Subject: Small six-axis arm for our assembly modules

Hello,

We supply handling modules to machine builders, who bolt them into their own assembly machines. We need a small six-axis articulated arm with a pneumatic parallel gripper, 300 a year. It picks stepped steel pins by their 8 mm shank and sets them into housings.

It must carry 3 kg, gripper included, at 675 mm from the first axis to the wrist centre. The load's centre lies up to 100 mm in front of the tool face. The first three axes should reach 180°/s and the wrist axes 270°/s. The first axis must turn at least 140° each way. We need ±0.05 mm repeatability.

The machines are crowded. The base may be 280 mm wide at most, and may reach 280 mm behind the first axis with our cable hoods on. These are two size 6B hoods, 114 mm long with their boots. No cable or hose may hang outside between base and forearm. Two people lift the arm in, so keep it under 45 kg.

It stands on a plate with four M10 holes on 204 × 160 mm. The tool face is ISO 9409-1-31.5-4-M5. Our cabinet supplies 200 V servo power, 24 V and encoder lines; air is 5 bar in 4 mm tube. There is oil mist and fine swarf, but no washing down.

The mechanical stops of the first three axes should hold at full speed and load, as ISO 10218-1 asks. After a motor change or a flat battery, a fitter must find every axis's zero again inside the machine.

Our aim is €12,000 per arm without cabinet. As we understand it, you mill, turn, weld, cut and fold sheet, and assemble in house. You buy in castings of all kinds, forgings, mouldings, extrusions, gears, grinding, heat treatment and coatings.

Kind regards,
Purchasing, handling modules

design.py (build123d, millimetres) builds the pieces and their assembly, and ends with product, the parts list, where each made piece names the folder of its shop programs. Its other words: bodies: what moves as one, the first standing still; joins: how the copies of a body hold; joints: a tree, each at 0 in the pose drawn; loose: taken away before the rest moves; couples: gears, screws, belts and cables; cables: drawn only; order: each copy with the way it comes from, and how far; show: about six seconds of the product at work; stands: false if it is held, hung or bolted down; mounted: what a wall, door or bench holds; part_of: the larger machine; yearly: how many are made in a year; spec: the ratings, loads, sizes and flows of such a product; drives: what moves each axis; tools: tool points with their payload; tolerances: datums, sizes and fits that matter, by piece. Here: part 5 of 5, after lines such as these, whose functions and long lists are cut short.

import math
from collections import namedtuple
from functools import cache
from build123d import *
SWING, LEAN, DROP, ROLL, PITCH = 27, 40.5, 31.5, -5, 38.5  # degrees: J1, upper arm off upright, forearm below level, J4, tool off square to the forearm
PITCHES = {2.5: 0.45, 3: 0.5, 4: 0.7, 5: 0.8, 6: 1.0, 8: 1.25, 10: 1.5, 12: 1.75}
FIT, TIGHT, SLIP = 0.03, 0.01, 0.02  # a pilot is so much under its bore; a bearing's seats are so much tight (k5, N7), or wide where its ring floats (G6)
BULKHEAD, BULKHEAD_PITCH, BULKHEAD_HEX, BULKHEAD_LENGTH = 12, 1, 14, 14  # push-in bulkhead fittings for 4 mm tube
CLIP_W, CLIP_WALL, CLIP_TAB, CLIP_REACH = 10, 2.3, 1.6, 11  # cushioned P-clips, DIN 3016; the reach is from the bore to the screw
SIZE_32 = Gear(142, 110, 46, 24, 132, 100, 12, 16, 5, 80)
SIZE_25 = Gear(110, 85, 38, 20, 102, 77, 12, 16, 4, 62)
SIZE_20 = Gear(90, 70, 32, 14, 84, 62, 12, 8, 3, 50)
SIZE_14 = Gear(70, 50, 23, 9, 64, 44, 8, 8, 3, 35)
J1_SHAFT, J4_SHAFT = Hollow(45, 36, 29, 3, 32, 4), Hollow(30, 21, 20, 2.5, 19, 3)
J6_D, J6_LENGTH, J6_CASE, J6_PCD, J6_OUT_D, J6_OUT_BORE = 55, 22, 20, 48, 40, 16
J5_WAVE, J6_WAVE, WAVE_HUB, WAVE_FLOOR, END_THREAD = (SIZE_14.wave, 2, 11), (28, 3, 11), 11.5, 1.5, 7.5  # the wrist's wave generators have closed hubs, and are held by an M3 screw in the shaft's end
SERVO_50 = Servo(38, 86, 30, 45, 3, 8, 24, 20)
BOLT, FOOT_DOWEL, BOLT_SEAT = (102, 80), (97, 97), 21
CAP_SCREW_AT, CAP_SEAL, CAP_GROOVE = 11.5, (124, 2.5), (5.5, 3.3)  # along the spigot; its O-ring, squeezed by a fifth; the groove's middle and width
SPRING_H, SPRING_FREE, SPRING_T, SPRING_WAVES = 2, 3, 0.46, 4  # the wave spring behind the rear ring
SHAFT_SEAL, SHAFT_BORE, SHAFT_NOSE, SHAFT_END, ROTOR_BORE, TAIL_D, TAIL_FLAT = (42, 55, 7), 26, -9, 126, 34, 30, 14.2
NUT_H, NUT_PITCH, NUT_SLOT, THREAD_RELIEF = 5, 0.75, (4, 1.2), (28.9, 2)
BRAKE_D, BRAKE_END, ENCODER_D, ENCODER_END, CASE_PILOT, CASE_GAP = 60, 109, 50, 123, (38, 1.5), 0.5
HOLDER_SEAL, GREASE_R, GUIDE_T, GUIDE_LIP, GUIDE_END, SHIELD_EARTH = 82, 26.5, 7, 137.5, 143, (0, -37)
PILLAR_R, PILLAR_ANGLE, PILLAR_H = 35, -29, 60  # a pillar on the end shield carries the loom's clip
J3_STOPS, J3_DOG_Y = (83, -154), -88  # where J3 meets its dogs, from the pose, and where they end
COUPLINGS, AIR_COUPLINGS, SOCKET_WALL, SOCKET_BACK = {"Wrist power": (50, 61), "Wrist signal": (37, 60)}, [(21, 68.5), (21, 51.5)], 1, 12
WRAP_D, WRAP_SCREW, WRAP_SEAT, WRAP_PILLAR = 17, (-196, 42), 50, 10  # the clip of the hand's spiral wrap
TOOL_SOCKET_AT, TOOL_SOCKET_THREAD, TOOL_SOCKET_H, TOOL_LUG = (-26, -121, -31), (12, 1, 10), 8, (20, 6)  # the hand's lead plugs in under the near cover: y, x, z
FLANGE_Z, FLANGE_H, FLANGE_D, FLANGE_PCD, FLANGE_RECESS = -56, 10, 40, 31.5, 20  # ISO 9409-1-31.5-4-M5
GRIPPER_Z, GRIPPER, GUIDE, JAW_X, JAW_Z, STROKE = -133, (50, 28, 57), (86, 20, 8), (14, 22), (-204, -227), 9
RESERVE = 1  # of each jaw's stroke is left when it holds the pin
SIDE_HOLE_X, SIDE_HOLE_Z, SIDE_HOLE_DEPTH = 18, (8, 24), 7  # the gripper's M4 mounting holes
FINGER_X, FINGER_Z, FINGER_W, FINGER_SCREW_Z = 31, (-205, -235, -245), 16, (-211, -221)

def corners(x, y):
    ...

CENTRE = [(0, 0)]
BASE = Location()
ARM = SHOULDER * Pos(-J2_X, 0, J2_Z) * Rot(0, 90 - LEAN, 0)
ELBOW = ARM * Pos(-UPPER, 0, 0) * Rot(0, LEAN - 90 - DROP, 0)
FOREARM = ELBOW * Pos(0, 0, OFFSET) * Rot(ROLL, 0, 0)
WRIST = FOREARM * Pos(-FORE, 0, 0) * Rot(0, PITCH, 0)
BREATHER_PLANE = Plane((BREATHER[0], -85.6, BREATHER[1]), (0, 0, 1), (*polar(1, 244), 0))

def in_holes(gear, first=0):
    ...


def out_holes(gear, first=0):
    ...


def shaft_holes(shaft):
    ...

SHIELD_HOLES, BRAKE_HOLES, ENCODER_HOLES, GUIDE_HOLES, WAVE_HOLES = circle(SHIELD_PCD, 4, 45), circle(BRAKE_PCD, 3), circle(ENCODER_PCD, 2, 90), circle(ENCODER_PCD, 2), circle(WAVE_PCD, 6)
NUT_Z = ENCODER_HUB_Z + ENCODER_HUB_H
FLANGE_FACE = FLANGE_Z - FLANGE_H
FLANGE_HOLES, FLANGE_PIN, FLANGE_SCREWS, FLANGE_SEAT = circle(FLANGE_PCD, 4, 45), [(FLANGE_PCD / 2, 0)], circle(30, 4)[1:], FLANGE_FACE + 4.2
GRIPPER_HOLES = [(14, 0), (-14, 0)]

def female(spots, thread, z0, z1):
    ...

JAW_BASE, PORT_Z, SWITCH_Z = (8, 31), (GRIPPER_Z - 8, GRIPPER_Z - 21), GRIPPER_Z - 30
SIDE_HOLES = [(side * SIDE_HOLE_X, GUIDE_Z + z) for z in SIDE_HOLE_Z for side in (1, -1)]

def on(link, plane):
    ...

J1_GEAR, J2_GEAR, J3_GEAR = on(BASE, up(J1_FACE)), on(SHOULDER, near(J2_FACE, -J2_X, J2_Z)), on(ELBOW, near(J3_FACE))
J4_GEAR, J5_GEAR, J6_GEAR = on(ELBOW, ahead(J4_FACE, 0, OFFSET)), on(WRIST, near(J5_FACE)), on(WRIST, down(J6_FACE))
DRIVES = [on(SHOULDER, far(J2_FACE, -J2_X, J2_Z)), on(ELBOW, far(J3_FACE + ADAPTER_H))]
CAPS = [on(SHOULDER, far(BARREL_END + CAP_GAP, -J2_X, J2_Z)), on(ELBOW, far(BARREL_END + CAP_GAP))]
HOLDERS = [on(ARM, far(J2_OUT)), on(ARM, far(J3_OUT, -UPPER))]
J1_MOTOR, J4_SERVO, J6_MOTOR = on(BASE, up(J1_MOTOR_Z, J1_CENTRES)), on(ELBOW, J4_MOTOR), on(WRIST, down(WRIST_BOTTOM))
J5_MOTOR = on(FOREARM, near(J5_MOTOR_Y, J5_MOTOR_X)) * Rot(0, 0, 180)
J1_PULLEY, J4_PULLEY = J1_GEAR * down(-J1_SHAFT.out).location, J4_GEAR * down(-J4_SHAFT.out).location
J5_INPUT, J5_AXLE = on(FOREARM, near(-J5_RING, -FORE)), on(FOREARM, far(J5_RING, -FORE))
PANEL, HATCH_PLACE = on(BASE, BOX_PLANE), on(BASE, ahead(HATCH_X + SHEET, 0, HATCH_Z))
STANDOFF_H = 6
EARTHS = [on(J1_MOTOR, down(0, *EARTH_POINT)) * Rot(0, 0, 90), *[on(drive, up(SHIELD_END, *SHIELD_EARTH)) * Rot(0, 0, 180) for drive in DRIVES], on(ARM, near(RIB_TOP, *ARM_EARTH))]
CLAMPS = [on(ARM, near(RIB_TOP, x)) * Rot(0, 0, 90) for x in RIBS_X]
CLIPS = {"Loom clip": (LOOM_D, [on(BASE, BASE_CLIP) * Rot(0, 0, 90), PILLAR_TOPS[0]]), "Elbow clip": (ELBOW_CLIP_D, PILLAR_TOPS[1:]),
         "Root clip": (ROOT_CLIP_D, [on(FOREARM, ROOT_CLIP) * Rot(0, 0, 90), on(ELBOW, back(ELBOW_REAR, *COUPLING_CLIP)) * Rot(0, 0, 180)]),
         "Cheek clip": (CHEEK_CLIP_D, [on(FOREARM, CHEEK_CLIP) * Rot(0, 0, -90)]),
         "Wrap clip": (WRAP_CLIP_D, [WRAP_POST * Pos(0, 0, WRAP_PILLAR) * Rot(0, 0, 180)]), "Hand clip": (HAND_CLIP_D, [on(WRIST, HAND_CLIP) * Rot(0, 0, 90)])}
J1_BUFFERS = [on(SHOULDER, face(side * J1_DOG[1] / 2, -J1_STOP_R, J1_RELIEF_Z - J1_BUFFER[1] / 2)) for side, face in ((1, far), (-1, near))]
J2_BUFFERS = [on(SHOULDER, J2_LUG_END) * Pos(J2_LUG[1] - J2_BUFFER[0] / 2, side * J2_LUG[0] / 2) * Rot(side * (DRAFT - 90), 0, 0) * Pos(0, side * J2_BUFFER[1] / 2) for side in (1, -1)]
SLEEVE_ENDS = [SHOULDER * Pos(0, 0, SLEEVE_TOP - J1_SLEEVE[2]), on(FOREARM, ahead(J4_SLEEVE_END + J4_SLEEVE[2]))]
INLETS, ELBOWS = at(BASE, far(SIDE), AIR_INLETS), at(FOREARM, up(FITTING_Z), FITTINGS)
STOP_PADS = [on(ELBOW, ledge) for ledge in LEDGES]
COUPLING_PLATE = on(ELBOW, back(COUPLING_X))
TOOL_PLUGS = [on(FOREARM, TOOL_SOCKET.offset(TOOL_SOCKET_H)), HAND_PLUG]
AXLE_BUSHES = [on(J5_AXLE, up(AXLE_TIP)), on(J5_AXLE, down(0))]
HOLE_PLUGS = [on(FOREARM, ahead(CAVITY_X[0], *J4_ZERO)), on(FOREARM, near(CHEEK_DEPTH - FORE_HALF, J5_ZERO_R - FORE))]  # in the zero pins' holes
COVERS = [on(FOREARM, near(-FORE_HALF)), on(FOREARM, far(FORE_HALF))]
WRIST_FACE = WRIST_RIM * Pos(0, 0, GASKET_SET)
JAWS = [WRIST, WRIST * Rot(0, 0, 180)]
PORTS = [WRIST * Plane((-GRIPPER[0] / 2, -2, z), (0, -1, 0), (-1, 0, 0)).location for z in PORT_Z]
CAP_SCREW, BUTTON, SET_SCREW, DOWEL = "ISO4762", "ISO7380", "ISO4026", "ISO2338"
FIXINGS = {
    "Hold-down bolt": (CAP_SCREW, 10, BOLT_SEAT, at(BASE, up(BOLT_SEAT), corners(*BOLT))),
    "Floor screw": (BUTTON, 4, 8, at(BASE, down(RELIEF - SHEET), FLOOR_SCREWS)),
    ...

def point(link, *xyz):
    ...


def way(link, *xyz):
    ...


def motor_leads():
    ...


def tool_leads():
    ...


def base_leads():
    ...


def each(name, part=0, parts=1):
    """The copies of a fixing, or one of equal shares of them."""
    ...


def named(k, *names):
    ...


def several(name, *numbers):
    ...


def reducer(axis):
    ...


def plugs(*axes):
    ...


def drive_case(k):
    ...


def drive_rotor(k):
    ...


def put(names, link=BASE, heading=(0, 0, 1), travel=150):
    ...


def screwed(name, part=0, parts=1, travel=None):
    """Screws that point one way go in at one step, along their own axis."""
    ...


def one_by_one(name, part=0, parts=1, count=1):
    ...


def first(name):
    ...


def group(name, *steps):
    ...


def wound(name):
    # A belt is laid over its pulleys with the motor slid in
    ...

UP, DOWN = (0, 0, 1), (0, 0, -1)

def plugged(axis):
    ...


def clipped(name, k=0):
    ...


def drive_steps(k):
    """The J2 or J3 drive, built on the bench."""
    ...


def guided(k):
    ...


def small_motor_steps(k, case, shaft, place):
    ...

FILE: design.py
def order():
    hold_down = [{"put": [copy], "path": [[0, 0, 40], [0, 60 * math.copysign(1, y), 0]]} for copy, (_, y) in zip(each("Hold-down bolt"), corners(*BOLT))]
    return [
        first("Pedestal-1"), put(reducer("J1")), screwed("J1 spline screw", travel=220), put("J1 pulley-1", BASE, DOWN, 220), screwed("J1 pulley screw", travel=220),
        group("J1 motor", first(["J1 servo-1", "J1 servo shaft-1"]), put("J1 motor plate-1"), screwed("J1 motor screw"), put("Earth lug-1", EARTHS[0], UP), screwed("Earth screw", 0, len(EARTHS)), put("J1 motor pulley-1"), screwed("J1 set screw"), *plugged(1)),
        put("@J1 motor", BASE, DOWN, 220), wound("J1 belt-1"), screwed("Jack screw"), screwed("J1 plate screw", travel=200), screwed("J1 stop"), put("Breather-1", on(BASE, BREATHER_PLANE), UP, 60),
        group("shoulder", first("Shoulder-1"), put("J1 sleeve-1", BASE, DOWN), put("J1 O-ring-1", BASE, DOWN), put("J1 dog-1", BASE, DOWN), screwed("Dog screw"),
              *[put(f"{name}-{k + 1}", place, UP, 12) for name, places in (("J1 buffer", J1_BUFFERS), ("J2 buffer", J2_BUFFERS)) for k, place in enumerate(places)]),
        put("@shoulder"), screwed("J1 flange screw", travel=200), put("J1 bush-1", BASE, DOWN, 30),
        *drive_steps(0), put("@J2 drive", DRIVES[0], DOWN, 220), screwed("Drive screw", 0, 2, 260),
        *[group(f"J{k + 2} tube", first(f"Tube holder-{k + 1}"), put(f"Cable tube-{k + 1}", holder, UP), put(named(k + 1, "Cable bush", "Grease nipple"), holder, DOWN), screwed("Relief screw", k, 2)) for k, holder in enumerate(HOLDERS)],
        group("upper arm", first("Upper arm-1"), *[put(f"@J{k + 2} tube", holder, UP) for k, holder in enumerate(HOLDERS)], put(several("Holder O-ring", 1, 2), HOLDERS[0], UP, 200),
              put(several("Loom pad", 3, 4), CLAMPS[0], UP), put("Earth lug-4", EARTHS[3], UP), screwed("Earth screw", 3, len(EARTHS))),
        put("@upper arm", HOLDERS[0], DOWN, 260), screwed("J2 hub screw"), *guided(0),
        *drive_steps(1),
        group("elbow", first("Elbow housing-1"), put("@J3 drive", DRIVES[1], DOWN, 220), screwed("Drive screw", 1, 2, 260), put(several("Stop pad", 1, 2), STOP_PADS[0], UP), screwed("Pad screw")),
        put("@elbow", DRIVES[1], UP, 260), screwed("J3 hub screw"), *guided(1),
        group("J5 shaft", first("Input shaft-1"), *[put(named(k, "Input bearing outer ring", "Input bearing inner ring"), J5_INPUT, heading) for k, heading in ((1, DOWN), (2, UP))]),
        group("J5 input", first("Input cover-1"), put("@J5 shaft", J5_INPUT, DOWN), put("Input seal-1", J5_INPUT, UP), put("Small pulley-3", J5_INPUT, UP), screwed("Pulley set screw", 2, 3),
              put("J5 wave generator-1", J5_INPUT, DOWN), screwed("End screw", 0, 2)),
        group("axle", first("Stub axle-1"), put(named(1, "Wrist bearing outer ring", "Wrist bearing inner ring"), J5_AXLE, DOWN), *[put(f"Axle bush-{k + 1}", bush, DOWN) for k, bush in enumerate(AXLE_BUSHES)]),
        small_motor_steps(1, "Wrist servo-1", "Wrist servo shaft-1", J5_MOTOR),
        group("J6 motor", first(["Wrist servo-2", "Wrist servo shaft-2", "Servo oil seal-1"]), put("J6 wave generator-1", WRIST, DOWN), screwed("End screw", 1, 2)),
        group("J6 drive", first("Wrist nose-1"), put("@J6 motor", WRIST, UP), screwed("Servo screw", 2, 3), *plugged(6), put(reducer("J6")[:2], WRIST, DOWN),
              screwed("J6 case screw"), put(each("Nose dowel"), WRIST, UP), put("Tool flange-1", WRIST, DOWN), put("Tool dowel-1", WRIST, DOWN), screwed("Tool flange screw")),
        group("forearm", first("Forearm-1"), put("J4 sleeve-1", FOREARM, (1, 0, 0)), put("J4 O-ring-1", FOREARM, (1, 0, 0)), put(reducer("J4"), FOREARM, (1, 0, 0)), screwed("J4 flange screw"),
              put("Tool socket-1", TOOL_PLUGS[0], UP), put("Gland-1", FOREARM, UP), put(several("Air elbow", 1, 2, 3), FOREARM, UP), put(["Blanking plug-1", *several("Stem union", 1, 2)], FOREARM, (-1, 0, 0), 20), put("Wrap pillar-1", FOREARM, UP),
              put("Wrist body-1", FOREARM, (-1, 0, 0)), put(reducer("J5")[:2], J5_INPUT, UP), screwed("J5 spline screw"),
              put("@J5 input", J5_INPUT, UP), screwed("J5 flange screw"), put("@axle", J5_AXLE, UP), screwed("Axle screw"),
              put("@J5 motor", J5_MOTOR, UP), wound("J5 belt-1"), screwed("Motor plate screw", 1, 2), put("@J6 drive", WRIST, DOWN), screwed("Nose screw")),
        put("@forearm", FOREARM, (-1, 0, 0)), screwed("J4 spline screw", travel=220), put("J4 pulley-1", J4_PULLEY, UP, 200), screwed("J4 pulley screw", travel=200), put("J4 bush-1", SLEEVE_ENDS[1], DOWN, 30),
        small_motor_steps(0, "J4 servo-1", "J4 servo shaft-1", J4_SERVO), put("@J4 motor", J4_SERVO, DOWN, 200), wound("J4 belt-1"), screwed("Motor plate screw", 0, 2),
        *[step for k, clamp in enumerate(CLAMPS) for step in (group(f"clamp {k + 1}", first(f"Loom clamp-{k + 1}"), put(f"Loom pad-{k + 1}", clamp, DOWN, 30)), put(f"@clamp {k + 1}", clamp, UP))],
        group("coupling", first("Coupling plate-1"), put(named(1, "Wrist power socket", "Wrist signal socket"), COUPLING_PLATE, DOWN, 30), put(several("Air union", 1, 2), COUPLING_PLATE, UP, 30)),
        put("@coupling", COUPLING_PLATE, UP), screwed("Coupling screw"), put(named(1, "Wrist power plug", "Wrist signal plug"), COUPLING_PLATE, UP, 12), put("Tool plug-1", TOOL_PLUGS[0], UP, 12),
        *[step for name in ("Loom clip", "Elbow clip", "Root clip", "Cheek clip") for k in range(len(CLIPS[name][1])) for step in clipped(name, k)], {"put": ["Cable tie-1"], "in_place": "tied"},
        *[put(f"Hole plug-{k + 1}", plug, UP, 10) for k, plug in enumerate(HOLE_PLUGS)],
        screwed("Clamp screw"), put("Side gasket-1", ARM, (0, -1, 0)), put("Side plate-1", ARM, (0, -1, 0)), screwed("Side plate screw"),
        *[step for k, cap in enumerate(CAPS) for step in (put(f"Cap O-ring-{k + 1}", cap, UP), put(f"Motor cap-{k + 1}", cap, UP), *one_by_one("Cap screw", k, 2, 3))],
        put("Rear gasket-1", ELBOW, (1, 0, 0)), put("Rear cover-1", ELBOW, (1, 0, 0)), screwed("Rear cover screw"), *[put(f"Forearm gasket-{k + 1}", cover, UP, 16) for k, cover in enumerate(COVERS)],
        *[step for k, cover in enumerate(COVERS) for step in ({"put": [f"Forearm cover-{k + 1}"], "path": [list(way(cover, 0, 0, 16)), list(way(cover, -300, 0, 0))]}, screwed("Cover screw", k, 2))],
        *clipped("Wrap clip"), put("Wrist gasket-1", WRIST_FACE, UP), put("Wrist cover-1", WRIST_FACE, UP), screwed("Wrist cover screw"), put("Floor plate-1", BASE, DOWN), screwed("Floor screw"),
        group("batteries", first("Battery hatch-1"), put(several("Board standoff", 1, 2, 3, 4), HATCH_PLACE, DOWN), put("Battery board-1", HATCH_PLACE, UP), screwed("Board screw")),
        put("@batteries", HATCH_PLACE, DOWN), screwed("Hatch screw"), put("Connector plate-1", PANEL, UP), screwed("Panel screw"), put(several("Air inlet", 1, 2), INLETS[0], UP),
        *[put(named(1, f"{kind} housing", f"{kind} hood", f"{kind} boot"), PANEL, UP) for kind in ("Power", "Signal")], screwed("Connector screw"),
        group("gripper", first(["Gripper body-1", *several("Gripper jaw", 1, 2), *several("Jaw switch", 1, 2)]), put(several("Speed controller", 1, 2), PORTS[0], UP),
              put("Lower plate-1", WRIST, UP), screwed("Gripper screw"), put(each("Stack dowel"), WRIST, UP), put("Spacer plate-1", WRIST, UP), put("Upper plate-1", WRIST, UP), screwed("Stack screw"),
              *[step for k, jaw in enumerate(JAWS) for step in (put(f"Finger-{k + 1}", jaw, (1, 0, 0)), screwed("Finger screw", k, 2), screwed("Flush finger screw", k, 2))]),
        group("neck", first("Neck-1"), put("Neck dowel-1", WRIST, UP)),
        put("Tool cup-1", WRIST, DOWN), screwed("Tool screw"), put("@neck", WRIST, DOWN), screwed("Neck bolt"), put("@gripper", WRIST, DOWN), screwed("Neck screw"),
        put("Distributor-1", WRIST, (0, 1, 0)), screwed("Distributor screw"), put(["Tool plug-2", *several("Switch plug", 1, 2)], WRIST, UP, 12), *clipped("Hand clip"),
        put("Work pin-1", WRIST, DOWN, 60), *hold_down,
    ]


PAINT, CAST, WROUGHT, STEEL, BRIGHT, BLACK = "#d3dcd9 paint", "aluminium A356", "aluminium 6061-T6", "mild steel S235", "aluminium", "black plastic"
MADE = {
    **{name: (CAST, PAINT) for name in ("Pedestal", "Shoulder", "Upper arm", "Elbow housing", "Rear cover", "Forearm", "Forearm cover")},
    **{name: (WROUGHT, PAINT) for name in ("Wrist body", "Wrist cover", "Wrist nose")},
    **{name: (WROUGHT, BRIGHT) for name in ("J1 pulley", "J4 pulley", "Motor housing", "End shield", "Tube holder", "Adapter ring", "Input cover", "Stub axle", "Tool cup", "Neck", "Upper plate", "Lower plate", "Finger")},
    "J1 sleeve": ("aluminium 6063-T6", BRIGHT), "J4 sleeve": ("stainless steel 304", "stainless steel"),
    **{name: (STEEL, "zinc steel") for name in ("J1 motor plate", "Small motor plate", "Bearing retainer", "Coupling plate")},
    **{name: ("aluminium 5052-H32", PAINT) for name in ("Floor plate", "Connector plate", "Battery hatch")},
    **{name: ("steel C45", "steel") for name in ("Rotor shaft", "Input shaft", "Cable tube")},
    **{name: ("free-cutting steel 11SMnPb30", "blackened steel") for name in ("Hub spacer", "Ring nut")},
    "Loom clamp": ("steel DC01", "zinc steel"), "Battery board": ("FR4", "green plastic"), "Motor cap": ("aluminium 3003-H14", PAINT),
    "Side plate": ("stainless steel 304", "stainless steel"), "J1 dog": ("steel C45", "blackened steel"),
    **{name: ("rubber NBR", "#c4cbc8 plastic") for name in ("Side gasket", "Rear gasket", "Forearm gasket", "Wrist gasket")},
    "Stop pad": ("TPU", "#9a9c92 plastic"), "Loom pad": ("rubber NBR", "black rubber"),
    "Tool flange": ("steel C45", "nickel"), "Spacer plate": (STEEL, "blackened steel"), "Tube guide": ("acetal (POM)", "white plastic"),
}


def unit(bought, finish, material, **parts):
    """The parts of one bought unit, each with its grams, or its grams and its threads."""
    return {name.replace("_", " "): {"bought": bought, "finish": finish, "material": material, **({"grams": part[0], "threads": part[1]} if isinstance(part, tuple) else {"grams": part})} for name, part in parts.items()}


def spline_threads(gear, first_hole=0):
    return female(in_holes(gear, first_hole), gear.screw, 0, 3 * gear.screw)


def flange_threads(gear, first_hole=0):
    return female(out_holes(gear, first_hole), gear.screw, gear.length, gear.length - gear.ring)


def shaft_threads(shaft):
    return female(shaft_holes(shaft), shaft.screw, -shaft.out, 8 - shaft.out)


def thread(d, start, end, male=False, pitch=None):
    return [{"male": male, "d": d, "pitch": pitch or PITCHES[d], "from": list(start), "to": list(end)}]


POWER_UNIT = "heavy-duty connector 6B, 24 poles and earth, coded, bulkhead housing with lever and top-entry hood, 250 V 10 A"
SIGNAL_UNIT = "heavy-duty connector 6B, two modules of 25 poles, bulkhead housing with lever and top-entry hood, 50 V 4 A"
WRIST_SERVO_UNIT = "AC servo motor 38 mm, 200 V 50 W, 0.16 N m, with 24 V brake, 23-bit absolute encoder, tapped shaft end and, on J6, oil seal"
MADE_THREADS = {"Rotor shaft": thread(TAIL_D, (0, 0, SHAFT_END), (0, 0, NUT_Z), True, NUT_PITCH), "Ring nut": thread(TAIL_D, (0, 0, 0), (0, 0, NUT_H), False, NUT_PITCH)}
GRIPPER_UNIT = "parallel gripper, double-acting pneumatic cylinder, 20 mm bore, 18 mm stroke, 42 N at 0.5 MPa, with two magnetic switches 24 V"


def bought_pieces():
    x = -GRIPPER[0] / 2
    stem, stud = thread(BULKHEAD, (0, 0, 0), (0, 0, -BULKHEAD_LENGTH), True, BULKHEAD_PITCH), thread(4, (0, 0, 0), (0, 0, -6), True)
    ports = [hole for z in PORT_Z for hole in thread(5, (x, -2, z), (x + 6, -2, z))]
    sides = [hole for u, z in SIDE_HOLES[:2] for hole in thread(4, (u, GRIPPER[1] / 2, z), (u, GRIPPER[1] / 2 - SIDE_HOLE_DEPTH, z))]
    return {
        # The reducers have the diameters and bolt circles of the SHF series (J5: SHG, 10 N m rated and 36 peak; J6: CSD); lengths, hubs and tapped flanges are to order, and J4's spare holes are left out
        **unit("strain wave reducer, hat type, size 32, 100:1, hollow shaft, crossed-roller output bearing", "steel", "steel", J1_circular_spline=(1450, spline_threads(SIZE_32)), J1_flexspline=(1250, flange_threads(SIZE_32)), J1_wave_generator=(750, shaft_threads(J1_SHAFT))),
        **unit("strain wave reducer, hat type, size 32, 120:1, crossed-roller output bearing", "steel", "steel", J2_circular_spline=(1250, spline_threads(SIZE_32)), J2_flexspline=(1250, flange_threads(SIZE_32)), J2_wave_generator=400),
        **unit("strain wave reducer, hat type, size 25, 100:1, crossed-roller output bearing", "steel", "steel", J3_circular_spline=(580, spline_threads(SIZE_25)), J3_flexspline=(550, flange_threads(SIZE_25, 15)), J3_wave_generator=180),
        **unit("strain wave reducer, hat type, size 20, 50:1, hollow shaft, crossed-roller output bearing", "steel", "steel", J4_circular_spline=(480, spline_threads(SIZE_20, 22.5)), J4_flexspline=370, J4_wave_generator=(250, shaft_threads(J4_SHAFT))),
        **unit("strain wave reducer, hat type, high-torque series, size 14, 100:1, crossed-roller output bearing", "steel", "steel", J5_circular_spline=(190, spline_threads(SIZE_14, 22.5)), J5_flexspline=170, J5_wave_generator=50),
        **unit("strain wave reducer, flat cup type, size 14, 100:1, crossed-roller output bearing", "steel", "steel", J6_circular_spline=220, J6_flexspline=(100, female(FLANGE_SCREWS, 4, J6_LENGTH, J6_LENGTH - 8)), J6_wave_generator=30),
        **unit("AC servo motor 60 mm, 200 V 400 W, 1.27 N m, with 24 V brake and 23-bit absolute encoder", "black paint", "aluminium", J1_servo=1300, J1_servo_shaft=300),
        **unit("AC servo motor 38 mm, 200 V 150 W, 0.48 N m, with 24 V brake and 23-bit absolute encoder", "black paint", "aluminium", J4_servo=650, J4_servo_shaft=120),
        **unit(WRIST_SERVO_UNIT, "black paint", "aluminium", Wrist_servo=450, Wrist_servo_shaft=(80, female(CENTRE, 3, SERVO_50.reach, SERVO_50.reach - END_THREAD))),
        **unit(WRIST_SERVO_UNIT, "black rubber", "rubber NBR", Servo_oil_seal=1),
        **unit("frameless servo motor 76 x 38, 200 V 400 W, 1.3 N m", "copper", "steel", Stator=560, Rotor=170),
        **unit("spring-applied hollow-shaft brake 60 mm, 24 V 7 W, 1.5 N m", "blackened steel", "steel", Brake=(240, female(ENCODER_HOLES, 3, BRAKE_END, BRAKE_END - 8)), Brake_disc=35),
        **unit("hollow-shaft absolute encoder 50 mm, 5 V, 20 bits, multi-turn", "blackened steel", "aluminium", Encoder=(40, female(GUIDE_HOLES, 3, ENCODER_END, ENCODER_END - 7)), Encoder_ring=15),
        "Wave spring": {"bought": f"wave spring for a 42 mm bearing bore, {SPRING_T} thick, {SPRING_FREE} free, 100 N at {SPRING_H}", "finish": "steel", "material": "spring steel", "grams": 1.5, "flexible": True},
        **unit("ball bearing 6807-2RS C3, 35 x 47 x 7", "steel", "steel", Front_bearing_outer_ring=16, Front_bearing_inner_ring=13),
        **unit("ball bearing 6806-2RS, 30 x 42 x 7", "steel", "steel", Rear_bearing_outer_ring=14, Rear_bearing_inner_ring=11),
        **unit("ball bearing 6808-2RS, 40 x 52 x 7", "steel", "steel", Wrist_bearing_outer_ring=18, Wrist_bearing_inner_ring=15),
        **unit("ball bearing 698-2RS C3, 8 x 19 x 6", "steel", "steel", Input_bearing_outer_ring=4.5, Input_bearing_inner_ring=2.5),
        **unit("rotary shaft seal 42 x 55 x 7, FKM for 10 m/s", "black rubber", "rubber FKM", Shaft_seal=11), **unit("rotary shaft seal 25 x 32 x 4", "black rubber", "rubber NBR", Tube_seal=3),
        **unit("rotary shaft seal 8 x 15 x 3", "black rubber", "rubber NBR", Input_seal=1), "Cap O-ring": {"bought": f"ORING {CAP_SEAL[0]}x{CAP_SEAL[1]}"},
        "J1 O-ring": {"bought": "ORING 100x1.5"}, "Motor O-ring": {"bought": "ORING 86x1.5"}, "J4 O-ring": {"bought": "ORING 60x1.5"}, "Holder O-ring": {"bought": f"ORING {HOLDER_SEAL}x1.5"},
        **unit("timing pulley HTD 5M, 32 teeth, bore 14", BRIGHT, "aluminium", J1_motor_pulley=(55, thread(5, (7, 0, 0), (22.8, 0, 0)))),
        **unit("timing pulley HTD 3M, 30 teeth, bore 8", BRIGHT, "aluminium", Small_pulley=(12, thread(3, (4, 0, 0), (12.5, 0, 0)))),
        **unit("timing belt HTD 350-5M-9", "black rubber", "rubber", J1_belt=14), **unit("timing belt HTD 222-3M-6", "black rubber", "rubber", J4_belt=4), **unit("timing belt HTD 360-3M-6", "black rubber", "rubber", J5_belt=6),
        **unit("buffer block 24 x 10 x 12, urethane, 95 Shore A", "black rubber", "TPU", J1_buffer=3.5), **unit("buffer block 19 x 18 x 12, urethane, 95 Shore A", "black rubber", "TPU", J2_buffer=5),
        **unit(POWER_UNIT, "#55545c paint", "aluminium", Power_housing=150, Power_hood=170), **unit(POWER_UNIT, "black rubber", "rubber", Power_boot=10),
        **unit(SIGNAL_UNIT, "#55545c paint", "aluminium", Signal_housing=150, Signal_hood=170), **unit(SIGNAL_UNIT, "black rubber", "rubber", Signal_boot=10),
        **unit("keyed latching plug, 2 x 3 crimp contacts at 3 mm, 600 V 8.5 A", BLACK, "PA6", Power_plug=2),
        **unit("keyed round plug, 6 crimp contacts and screen, 30 V 1.5 A", BLACK, "PA6", Encoder_plug=4),
        **unit("keyed flat latching plug, 2 crimp contacts, 50 V 3 A", BLACK, "PA6", Brake_plug=1),
        **unit("push-in bulkhead union M12 x 1 for 4 mm tube", "nickel", "brass", Air_inlet=(20, stem), Air_union=(20, stem)),
        **unit("keyed snap-in panel socket, 2 x 6 crimp contacts at 3 mm, 600 V 8.5 A", BLACK, "PA6", Wrist_power_socket=4), **unit("keyed latching plug, 2 x 6 crimp contacts at 3 mm, 600 V 8.5 A", BLACK, "PA6", Wrist_power_plug=4),
        **unit("keyed snap-in panel socket, 2 x 12 crimp contacts at 2 mm, 50 V 2 A", BLACK, "PA6", Wrist_signal_socket=4), **unit("keyed latching plug, 2 x 12 crimp contacts at 2 mm, 50 V 2 A", BLACK, "PA6", Wrist_signal_plug=4),
        **unit("keyed round panel socket M12 x 1, 9 contacts, 30 V 1 A", "nickel", "brass", Tool_socket=(9, thread(TOOL_SOCKET_THREAD[0], (0, 0, 0), (0, 0, -TOOL_SOCKET_THREAD[2]), True, TOOL_SOCKET_THREAD[1]))),
        **unit("keyed round snap-in plug, sealed, 9 contacts, 30 V 1 A", BLACK, "PA6", Tool_plug=4), **unit("keyed round snap-in sensor plug, sealed, 3 contacts, 30 V 1 A", BLACK, "PA6", Switch_plug=2),
        **unit("passive sensor distributor, two ways, potted, 30 V 1 A", BLACK, "PA6", Distributor=16), **unit("push-in plug for a 4 mm hole", BLACK, "LDPE", Hole_plug=0.1),
        **unit("push-in bulkhead elbow M12 x 1 for 4 mm tube", "nickel", "brass", Air_elbow=(24, stem)),
        **unit("blanking plug for a 4 mm push-in fitting", "orange plastic", "PP", Blanking_plug=1), **unit("plug-in stem union for 4 mm tube", BLACK, "PBT-GF30", Stem_union=2),
        **unit("grease nipple DIN 71412 A, M6", "zinc steel", "steel", Grease_nipple=(3, thread(6, (0, 0, 0), (0, 0, -5.5), True))),
        **unit("speed controller elbow M5 for 4 mm tube", "nickel", "brass", Speed_controller=(7, thread(5, (0, 0, 0), (0, 0, -5), True))),
        **unit("ring terminal M4 with a serrated eye, 1.5 mm2", "tin", "copper", Earth_lug=1),
        **{name: {"bought": f"cushioned P-clip DIN 3016, {d} x {CLIP_W}, for M4", "finish": "black rubber", "material": "steel", "grams": 3 + d // 3} for name, (d, _) in CLIPS.items()},
        **{name: {"bought": f"hexagon spacer M4 x {height}, male and female", "finish": "zinc steel", "material": "steel", "grams": height // 3, "threads": stud + thread(4, (0, 0, height), (0, 0, height - 8))}
           for name, height in (("Loom pillar", PILLAR_H), ("Wrap pillar", WRAP_PILLAR))},
        "Cable tie": {"bought": "cable tie 2.5 x 200", "finish": BLACK, "material": "PA6", "grams": 0.5, "flexible": True},
        **unit("push-on end bush for 32 mm tube", "white plastic", "PA6", J1_bush=2), **unit("push-on end bush for 19 mm tube", "white plastic", "PA6", J4_bush=1),
        **unit("cable bushing, push-in with barbs, for a 26 mm hole", "white plastic", "PA6", Cable_bush=2), **unit("cable bushing, push-in with barbs, for a 34 mm hole", "white plastic", "PA6", Axle_bush=2),
        **unit("breather plug M10", PAINT, "brass", Breather=(12, thread(10, (0, 0, 0), (0, 0, -8), True))),
        "Gland": {"bought": "GLAND M12", "finish": BLACK}, "Board standoff": {"bought": f"STANDOFF M3x{STANDOFF_H}"},
        **unit(GRIPPER_UNIT, BRIGHT, "aluminium", Gripper_body=(220, female(GRIPPER_HOLES, 5, GRIPPER_Z, GRIPPER_Z - 10) + ports + sides)),
        **unit(GRIPPER_UNIT, "#6a6875 paint", "steel", Gripper_jaw=(30, [hole for z in FINGER_SCREW_Z for hole in thread(4, (JAW_X[1], 0, z), (JAW_X[0], 0, z))])),
        "Work pin": {"bought": "stepped locating pin 17 x 50", "finish": "steel", "material": "steel", "grams": 55, "prop": True},
        **unit(GRIPPER_UNIT, BLACK, "PA6", Jaw_switch=2),
        **{name: {"bought": f"{kind} {'' if kind == DOWEL else 'M'}{d}x{length}", "finish": "stainless steel" if name in BRIGHT_SCREWS else "blackened steel"} for name, (kind, d, length, _) in FIXINGS.items()},
        "J1 stop": {"bought": "ISO4762 M12x25", "finish": "zinc steel"},
        **unit("sealing screw M3 x 6, button head with a captive rubber ring", "stainless steel", "stainless steel 304", Cap_screw=(0.5, thread(3, (0, 0, 0), (0, 0, -6), True))),
        "Hold-down bolt": {"bought": "socket cap screw M10, class 12.9, of a length to suit the table", "finish": "blackened steel", "material": "steel", "grams": 32, "hosted": True,
                           "threads": thread(10, (0, 0, 0), (0, 0, -BOLT_SEAT), True)},
    }


BRIGHT_SCREWS = ("Side plate screw", "Cover screw", "Rear cover screw", "Wrist cover screw", "Pad screw", "Clip screw", "Hatch screw", "Flush finger screw")


def hinge(name, parent, body, place, limits=None):
    """About the z axis of place."""
    return {"name": name, "type": "hinge", "on": parent, "moves": body, "at": list(place.position), "axis": list(way(place, *UP)), **({"range": limits} if limits else {})}


def geared(axis, ratio, ring_piece):
    return {"follows": f"{axis} input", "drive": axis, "ratio": ratio, "between": [f"{axis} wave generator-1", f"{axis} {ring_piece}-1"], "unit": True}


def belted(axis, motor_wheel, wheel):
    return {"follows": f"{axis} motor", "drive": f"{axis} input", "between": [motor_wheel, wheel], "belt": f"{axis} belt-1"}


def drive_joins(k):
    pairs = [("Shaft seal", "Motor housing", "press"), ("Front bearing outer ring", "Motor housing", "press"), ("Front bearing inner ring", "Rotor shaft", "press"), ("Stator", "Motor housing", "glue"),
             ("Rotor", "Rotor shaft", "glue"), ("Rear bearing inner ring", "Rotor shaft", "press"), ("Cable tube", "Tube holder", "press"), ("Cable bush", "Tube holder", "press")]
    return ([[*named(k + 1, a, b), how] for a, b, how in pairs] + [[f"Tube seal-{k + 1}", f"J{k + 2} wave generator-1", "press"]]
            + [[f"Tube holder-{k + 1}", "Upper arm-1", "glue"]] + [[plug, f"{socket}-{k + 1}", "press"] for plug, socket in zip(plugs(k + 2), ("Stator", "Encoder", "Brake"))])


STRAIGHT = PITCH - 90  # J5 with the tool in line with the forearm
product = {
    "name": "Six-axis robot arm, 3 kg, 675 mm",
    "yearly": 300,
    "pieces": {**{name: {"folder": name.lower().replace(" ", "_"), "material": material, "finish": finish, **({"threads": MADE_THREADS[name]} if name in MADE_THREADS else {})}
                  for name, (material, finish) in MADE.items()}, **bought_pieces()},
    "bodies": {
        "base": ["Pedestal-1"],
        "J1 input": ["J1 wave generator-1", "J1 pulley-1", *each("J1 pulley screw")],
        "J1 motor": named(1, "J1 servo shaft", "J1 motor pulley", "J1 set screw"),
        "shoulder": [*named(1, "Shoulder", "J1 flexspline", "J1 sleeve", "J1 bush", "J1 O-ring", "J1 dog", "J2 circular spline"), *[copy for k in (1, 2) for copy in named(k, "J1 buffer", "J2 buffer", "Dog screw")],
                     *each("J1 flange screw"), *drive_case(0)],
        "J2 input": drive_rotor(0),
        "upper arm": [*named(1, "Upper arm", "Side plate", "Side gasket", "J2 flexspline", "J3 flexspline"), *[copy for k in (1, 2) for copy in named(k, "Tube holder", "Holder O-ring", "Cable bush", "Cable tube", "Grease nipple", "Relief screw", "Loom clamp")],
                      *several("Loom pad", 1, 2, 3, 4), *named(4, "Earth lug", "Earth screw"), *each("J2 hub screw"), *each("J3 hub screw"), *each("Clamp screw"), *each("Side plate screw")],
        "elbow": [*named(1, "Elbow housing", "Rear cover", "Rear gasket", "Stop pad", "Adapter ring", "J3 circular spline", "J4 circular spline", "J4 servo", "Small motor plate", "J4 belt"), "Stop pad-2", *drive_case(1),
                  "Coupling plate-1", *[f"{kind} {half}-1" for kind in COUPLINGS for half in ("socket", "plug")], *several("Air union", 1, 2), "Root clip-2", "Clip screw-5",
                  *each("J3 spline screw"), *each("Coupling screw"), *each("Pad screw"), *each("Rear cover screw"), *each("J4 spline screw"), *each("Servo screw", 0, 3), *each("Motor plate screw", 0, 2), *plugs(4)],
        "J3 input": drive_rotor(1),
        "J4 input": ["J4 wave generator-1", "J4 pulley-1", *each("J4 pulley screw")],
        "J4 motor": named(1, "J4 servo shaft", "Small pulley", "Pulley set screw"),
        "forearm": [*named(1, "Forearm", "J4 flexspline", "J4 sleeve", "J4 bush", "J4 O-ring", "Gland", "Wrist servo", "J5 belt", "J5 flexspline", "Input cover", "Stub axle", "Wrist bearing inner ring"), "Small motor plate-2",
                    *[copy for k in (1, 2) for copy in named(k, "Forearm cover", "Forearm gasket", "Input bearing outer ring", "Axle bush", "Hole plug", "Stem union")], *several("Air elbow", 1, 2, 3), *plugs(5),
                    *named(1, "Blanking plug", "Root clip", "Cheek clip", "Wrap clip", "Wrap pillar", "Input seal", "Tool socket", "Tool plug"), *several("Clip screw", 4, 6, 7),
                    *each("J4 flange screw"), *each("Servo screw", 1, 3), *each("Motor plate screw", 1, 2), *each("J5 flange screw"), *each("Axle screw"), *each("Cover screw")],
        "J5 input": [*named(1, "J5 wave generator", "Input shaft", "End screw"), *several("Input bearing inner ring", 1, 2), *named(3, "Small pulley", "Pulley set screw")],
        "J5 motor": ["Wrist servo shaft-1", *named(2, "Small pulley", "Pulley set screw")],
        "wrist": [*named(1, "Wrist body", "Wrist cover", "Wrist gasket", "Servo oil seal", "Wrist nose", "J5 circular spline", "Wrist bearing outer ring", "J6 circular spline"), "Wrist servo-2", "Cable tie-1", *plugs(6),
                  *each("J5 spline screw"), *each("Wrist cover screw"), *each("Nose screw"), *each("Nose dowel"), *each("J6 case screw"), *each("Servo screw", 2, 3)],
        "J6 input": ["J6 wave generator-1", "Wrist servo shaft-2", "End screw-2"],
        "hand": [*named(1, "J6 flexspline", "Tool flange", "Tool dowel", "Tool cup", "Neck", "Neck dowel", "Neck bolt", "Upper plate", "Hand clip", "Spacer plate", "Lower plate", "Gripper body", "Distributor"), "Tool plug-2", "Clip screw-8",
                 *[copy for k in (1, 2) for copy in named(k, "Speed controller", "Jaw switch", "Switch plug", "Distributor screw", "Stack screw", "Stack dowel", "Gripper screw")], *each("Tool flange screw"), *each("Tool screw"), *each("Neck screw")],
        "rear jaw": named(1, "Gripper jaw", "Finger", "Finger screw", "Flush finger screw"),
        "front jaw": named(2, "Gripper jaw", "Finger", "Finger screw", "Flush finger screw"),
        "work": ["Work pin-1"],
    },
    # Glue on a round seat is retaining compound. Seals and dowels are drawn at their nominal size, though they are made oversize
    "joins": [
        ["J1 sleeve-1", "Shoulder-1", "glue"], ["J4 sleeve-1", "Forearm-1", "glue"], *drive_joins(0), *drive_joins(1),
        *[[f"{name}-{k}", seat, "glue"] for name, seat in (("J1 buffer", "J1 dog-1"), ("J2 buffer", "Shoulder-1")) for k in (1, 2)],
        *[[f"{axis} bush-1", f"{axis} sleeve-1", "press"] for axis in ("J1", "J4")], ["Blanking plug-1", "Air elbow-3", "press"], *[named(k, "Stem union", "Air elbow") + ["press"] for k in (1, 2)], ["Cable tie-1", "Wrist servo-2", "tie"],
        *[[f"Board standoff-{k}", "Battery hatch-1", "press"] for k in (1, 2, 3, 4)],
        *[[f"Input bearing {which} ring-{k}", seat, how] for k in (1, 2) for which, seat, how in (("outer", "Input cover-1", "glue"), ("inner", "Input shaft-1", "press"))],
        ["Input seal-1", "Input cover-1", "press"], *[[f"{name}-{k}", seat, "press"] for name, seat in (("Axle bush", "Stub axle-1"), ("Hole plug", "Forearm-1"), ("Switch plug", "Distributor-1")) for k in (1, 2)],
        *[join for kind in COUPLINGS for join in ([f"{kind} socket-1", "Coupling plate-1", "snap"], [f"{kind} plug-1", f"{kind} socket-1", "press"])],
        ["Tool plug-1", "Tool socket-1", "press"], ["Tool plug-2", "Distributor-1", "press"],
        *[[f"Loom pad-{k}", f"Loom clamp-{k}", "glue"] for k in (1, 2)], *[[f"Loom pad-{k}", "Upper arm-1", "glue"] for k in (3, 4)], ["Neck dowel-1", "Neck-1", "press"],
        ["Wrist bearing inner ring-1", "Stub axle-1", "press"], ["Wrist bearing outer ring-1", "Wrist body-1", "glue"],
        *[[plug, servo, "press"] for axis, servo in ((1, "J1 servo-1"), (4, "J4 servo-1"), (5, "Wrist servo-1"), (6, "Wrist servo-2")) for plug in plugs(axis)],
        *[[f"Nose dowel-{k}", "Wrist nose-1", "press"] for k in (1, 2)], *[[f"Stack dowel-{k}", "Lower plate-1", "press"] for k in (1, 2)], ["Tool dowel-1", "Tool flange-1", "press"],
    ],
    "joints": [
        hinge("J1", "base", "shoulder", J1_GEAR, [-160 - SWING, 160 - SWING]),
        hinge("J2", "shoulder", "upper arm", J2_GEAR, [-90 - LEAN, 120 - LEAN]),
        hinge("J3", "upper arm", "elbow", J3_GEAR, [J3_STOPS[1] + 4, J3_STOPS[0] - 4]),
        hinge("J4", "elbow", "forearm", J4_GEAR, [-160 + ROLL, 160 + ROLL]),
        hinge("J5", "forearm", "wrist", J5_GEAR, [STRAIGHT - 120, STRAIGHT + 120]),
        hinge("J6", "wrist", "hand", J6_GEAR, [-360, 360]),
        hinge("J1 input", "base", "J1 input", J1_GEAR), hinge("J1 motor", "base", "J1 motor", J1_MOTOR),
        hinge("J2 input", "shoulder", "J2 input", J2_GEAR), hinge("J3 input", "elbow", "J3 input", J3_GEAR),
        hinge("J4 input", "elbow", "J4 input", J4_GEAR), hinge("J4 motor", "elbow", "J4 motor", J4_SERVO),
        hinge("J5 input", "forearm", "J5 input", J5_GEAR), hinge("J5 motor", "forearm", "J5 motor", J5_MOTOR),
        hinge("J6 input", "wrist", "J6 input", J6_GEAR),
        *[{"name": name, "type": "slide", "on": "hand", "moves": name, "at": list(point(jaw, JAW_X[1], 0, JAW_Z[0])), "axis": list(way(jaw, 1, 0, 0)), "range": [-RESERVE, STROKE - RESERVE]} for name, jaw in zip(("rear jaw", "front jaw"), JAWS)],
        {"name": "work", "type": "slide", "on": "hand", "moves": "work", "at": list(point(WRIST, 0, 0, FINGER_Z[2])), "axis": list(way(WRIST, *DOWN)), "range": [0, 30], "loose": True},
    ],
    "couples": [geared("J1", -100, "flexspline"), geared("J2", -120, "flexspline"), geared("J3", 100, "flexspline"), geared("J4", -50, "flexspline"), geared("J5", 101, "circular spline"), geared("J6", -100, "flexspline"),
                belted("J1", "J1 motor pulley-1", "J1 pulley-1"), belted("J4", "Small pulley-1", "J4 pulley-1"), belted("J5", "Small pulley-2", "Small pulley-3")],

    # Rated is the motor's torque x ratio x 0.7 and peak three times that; where the reducer bears less, its limit stands.
    # The sealed hollow shafts of J1 and J4 drag with 0.55 and 0.36 N m: (1.27 x 1.25 - 0.55) x 100 x 0.85 = 88, and (0.48 x 1.8 - 0.36) x 50 x 0.85 = 21.
    # J5's lip seal takes 0.015 N m: (0.16 - 0.015) x 101 x 0.7 = 10.2.
    "drives": [
        {"joint": "J1", "by": ["J1 servo-1", "J1 servo shaft-1"], "rated": 88, "peak": 260, "speed": 270, "brake": True},
        {"joint": "J2", "by": ["Stator-1", "Rotor-1"], "rated": 109, "peak": 325, "speed": 202.5, "brake": True},
        {"joint": "J3", "by": ["Stator-2", "Rotor-2"], "rated": 67, "peak": 157, "speed": 270, "brake": True},
        {"joint": "J4", "by": ["J4 servo-1", "J4 servo shaft-1"], "rated": 16.5, "peak": 50, "speed": 324, "brake": True},
        {"joint": "J5", "by": ["Wrist servo-1", "Wrist servo shaft-1"], "rated": 10, "peak": 33, "speed": 324, "brake": True},
        {"joint": "J6", "by": ["Wrist servo-2", "Wrist servo shaft-2"], "rated": 5.4, "peak": 19, "speed": 324, "brake": True},
        *[{"joint": name, "by": ["Gripper body-1", f"Gripper jaw-{k + 1}"], "rated": 42, "peak": 42, "speed": 50} for k, name in enumerate(("rear jaw", "front jaw"))],
    ],
    "tools": [{"on": "Tool flange-1", "at": list(point(WRIST, 0, 0, FLANGE_FACE)), "payload_kg": 3}],
    # Rails; the controller's cabinet is left out:
    #   200 V three-phase from six servo drives, by the power connector (near side; 18 poles) and the orange leads, 6 x 0.34 mm2, torsion-grade PUR:
    #     J1, J2, J3 2.4 A (7.2 A peak) each; J4 1.5 A (4.5 A); J5, J6 1.1 A (3.3 A) each. The cabinet has the mains fuses, and each drive limits its current.
    #     Earth goes by a core of each orange lead to its motor's case, and by green leads to screws of their own on the J1 motor plate, the upper arm and the two end shields.
    #   24 V 1.8 A from the controller's four brake outputs (the wrist's three brakes share one; 5 poles), by a pair in each orange lead; at J2 and J3 a black link takes it on from the stator's plug to the brake.
    #   5 V 0.6 A from the drives' encoder inputs, by the signal connector (far side; 24 poles, 9 for the hand and 7 for screens, of 50) and the green torsion-grade leads, with data and a battery pair.
    #   3.6 V 0.3 mA from the battery board and its fuse, by the black lead, whose cores are crimped to the six battery pairs behind the signal connector: it keeps the encoders' turn counts.
    #   24 V 0.5 A from the controller's I/O, by the nine-core black lead to the forearm's socket, then by the hand's lead through the gland and the spiral wrap to the distributor and the two jaw switches.
    #   All that goes to the wrist passes the elbow's coupling plate: 12 poles for J5's and J6's power, brakes and earth, 23 for their encoders, screens and the hand, and two air unions.
    #   Air, 0.5 MPa, from a 5/2 valve in the cell, by two 4 mm tubes, the forearm's elbows and the spiral wrap, to the gripper.
    #   The stop buttons, on the cabinet and the pendant, open a two-channel safety relay that takes the drives' torque away and drops the brakes.
    "cables": motor_leads() + tool_leads() + base_leads(),
    "order": order(),
    "show": [
        {"move": {"J2": -22, "J3": -12, "J5": 25}, "seconds": 0.9},
        {"move": {"J1": -130, "J2": -38, "J3": -25, "J4": 45, "J5": -40, "J6": 45}, "seconds": 1.5},
        {"move": {"J1": -165, "J2": 12, "J3": 0, "J4": 5, "J5": -5, "J6": 90}, "seconds": 1.3},
        {"move": {"rear jaw": STROKE - RESERVE, "front jaw": STROKE - RESERVE}, "seconds": 0.4},
        {"move": {"J2": 8, "J5": -1, "work": 30}, "seconds": 0.5},
        {"move": {"J2": 12, "J5": -5, "work": 0}, "seconds": 0.5},
        {"move": {"rear jaw": 0, "front jaw": 0}, "seconds": 0.4},
        {"move": {"J1": -70, "J2": -35, "J3": -20, "J4": -40, "J5": -20, "J6": -45}, "seconds": 1.2},
        {"move": {"J1": 0, "J2": 0, "J3": 0, "J4": 0, "J5": 0, "J6": 0}, "seconds": 1.2},
    ],
    # The flange's pin hole lies close to the spigot's axis, as the dowel that it holds enters the reducer's own pin hole
    "tolerances": {"Tool flange": {"general": "ISO 2768-mK", "datums": [[0, -12, FLANGE_Z], [0, (J6_OUT_BORE - FIT) / 2, FLANGE_Z + 0.5]],
                                   "features": [{"at": [*FLANGE_PIN[0], FLANGE_Z - FLANGE_H / 2], "size": "H7", "position": 0.02},
                                                {"at": [0, (J6_OUT_BORE - FIT) / 2, FLANGE_Z + 0.5], "size": "h6", "position": 0.02}]}},
    "stands": False,
    "part_of": "robot cell",
    "mounted": ["Pedestal-1"],
    "spec": {"grams": 36000,
             "loads": [{"on": "Tool flange-1", "newtons": 90, "way": DOWN, "at": list(point(WRIST, 0, 0, FLANGE_FACE))}],  # the payload at three times its weight
             "flows": [{"of": "air", "bar": 5, "in": list(point(inlet, 0, 0, 10)), "out": list(point(port, 0, 0, -3)), "bore": 2} for inlet, port in zip(INLETS, PORTS)]},
}
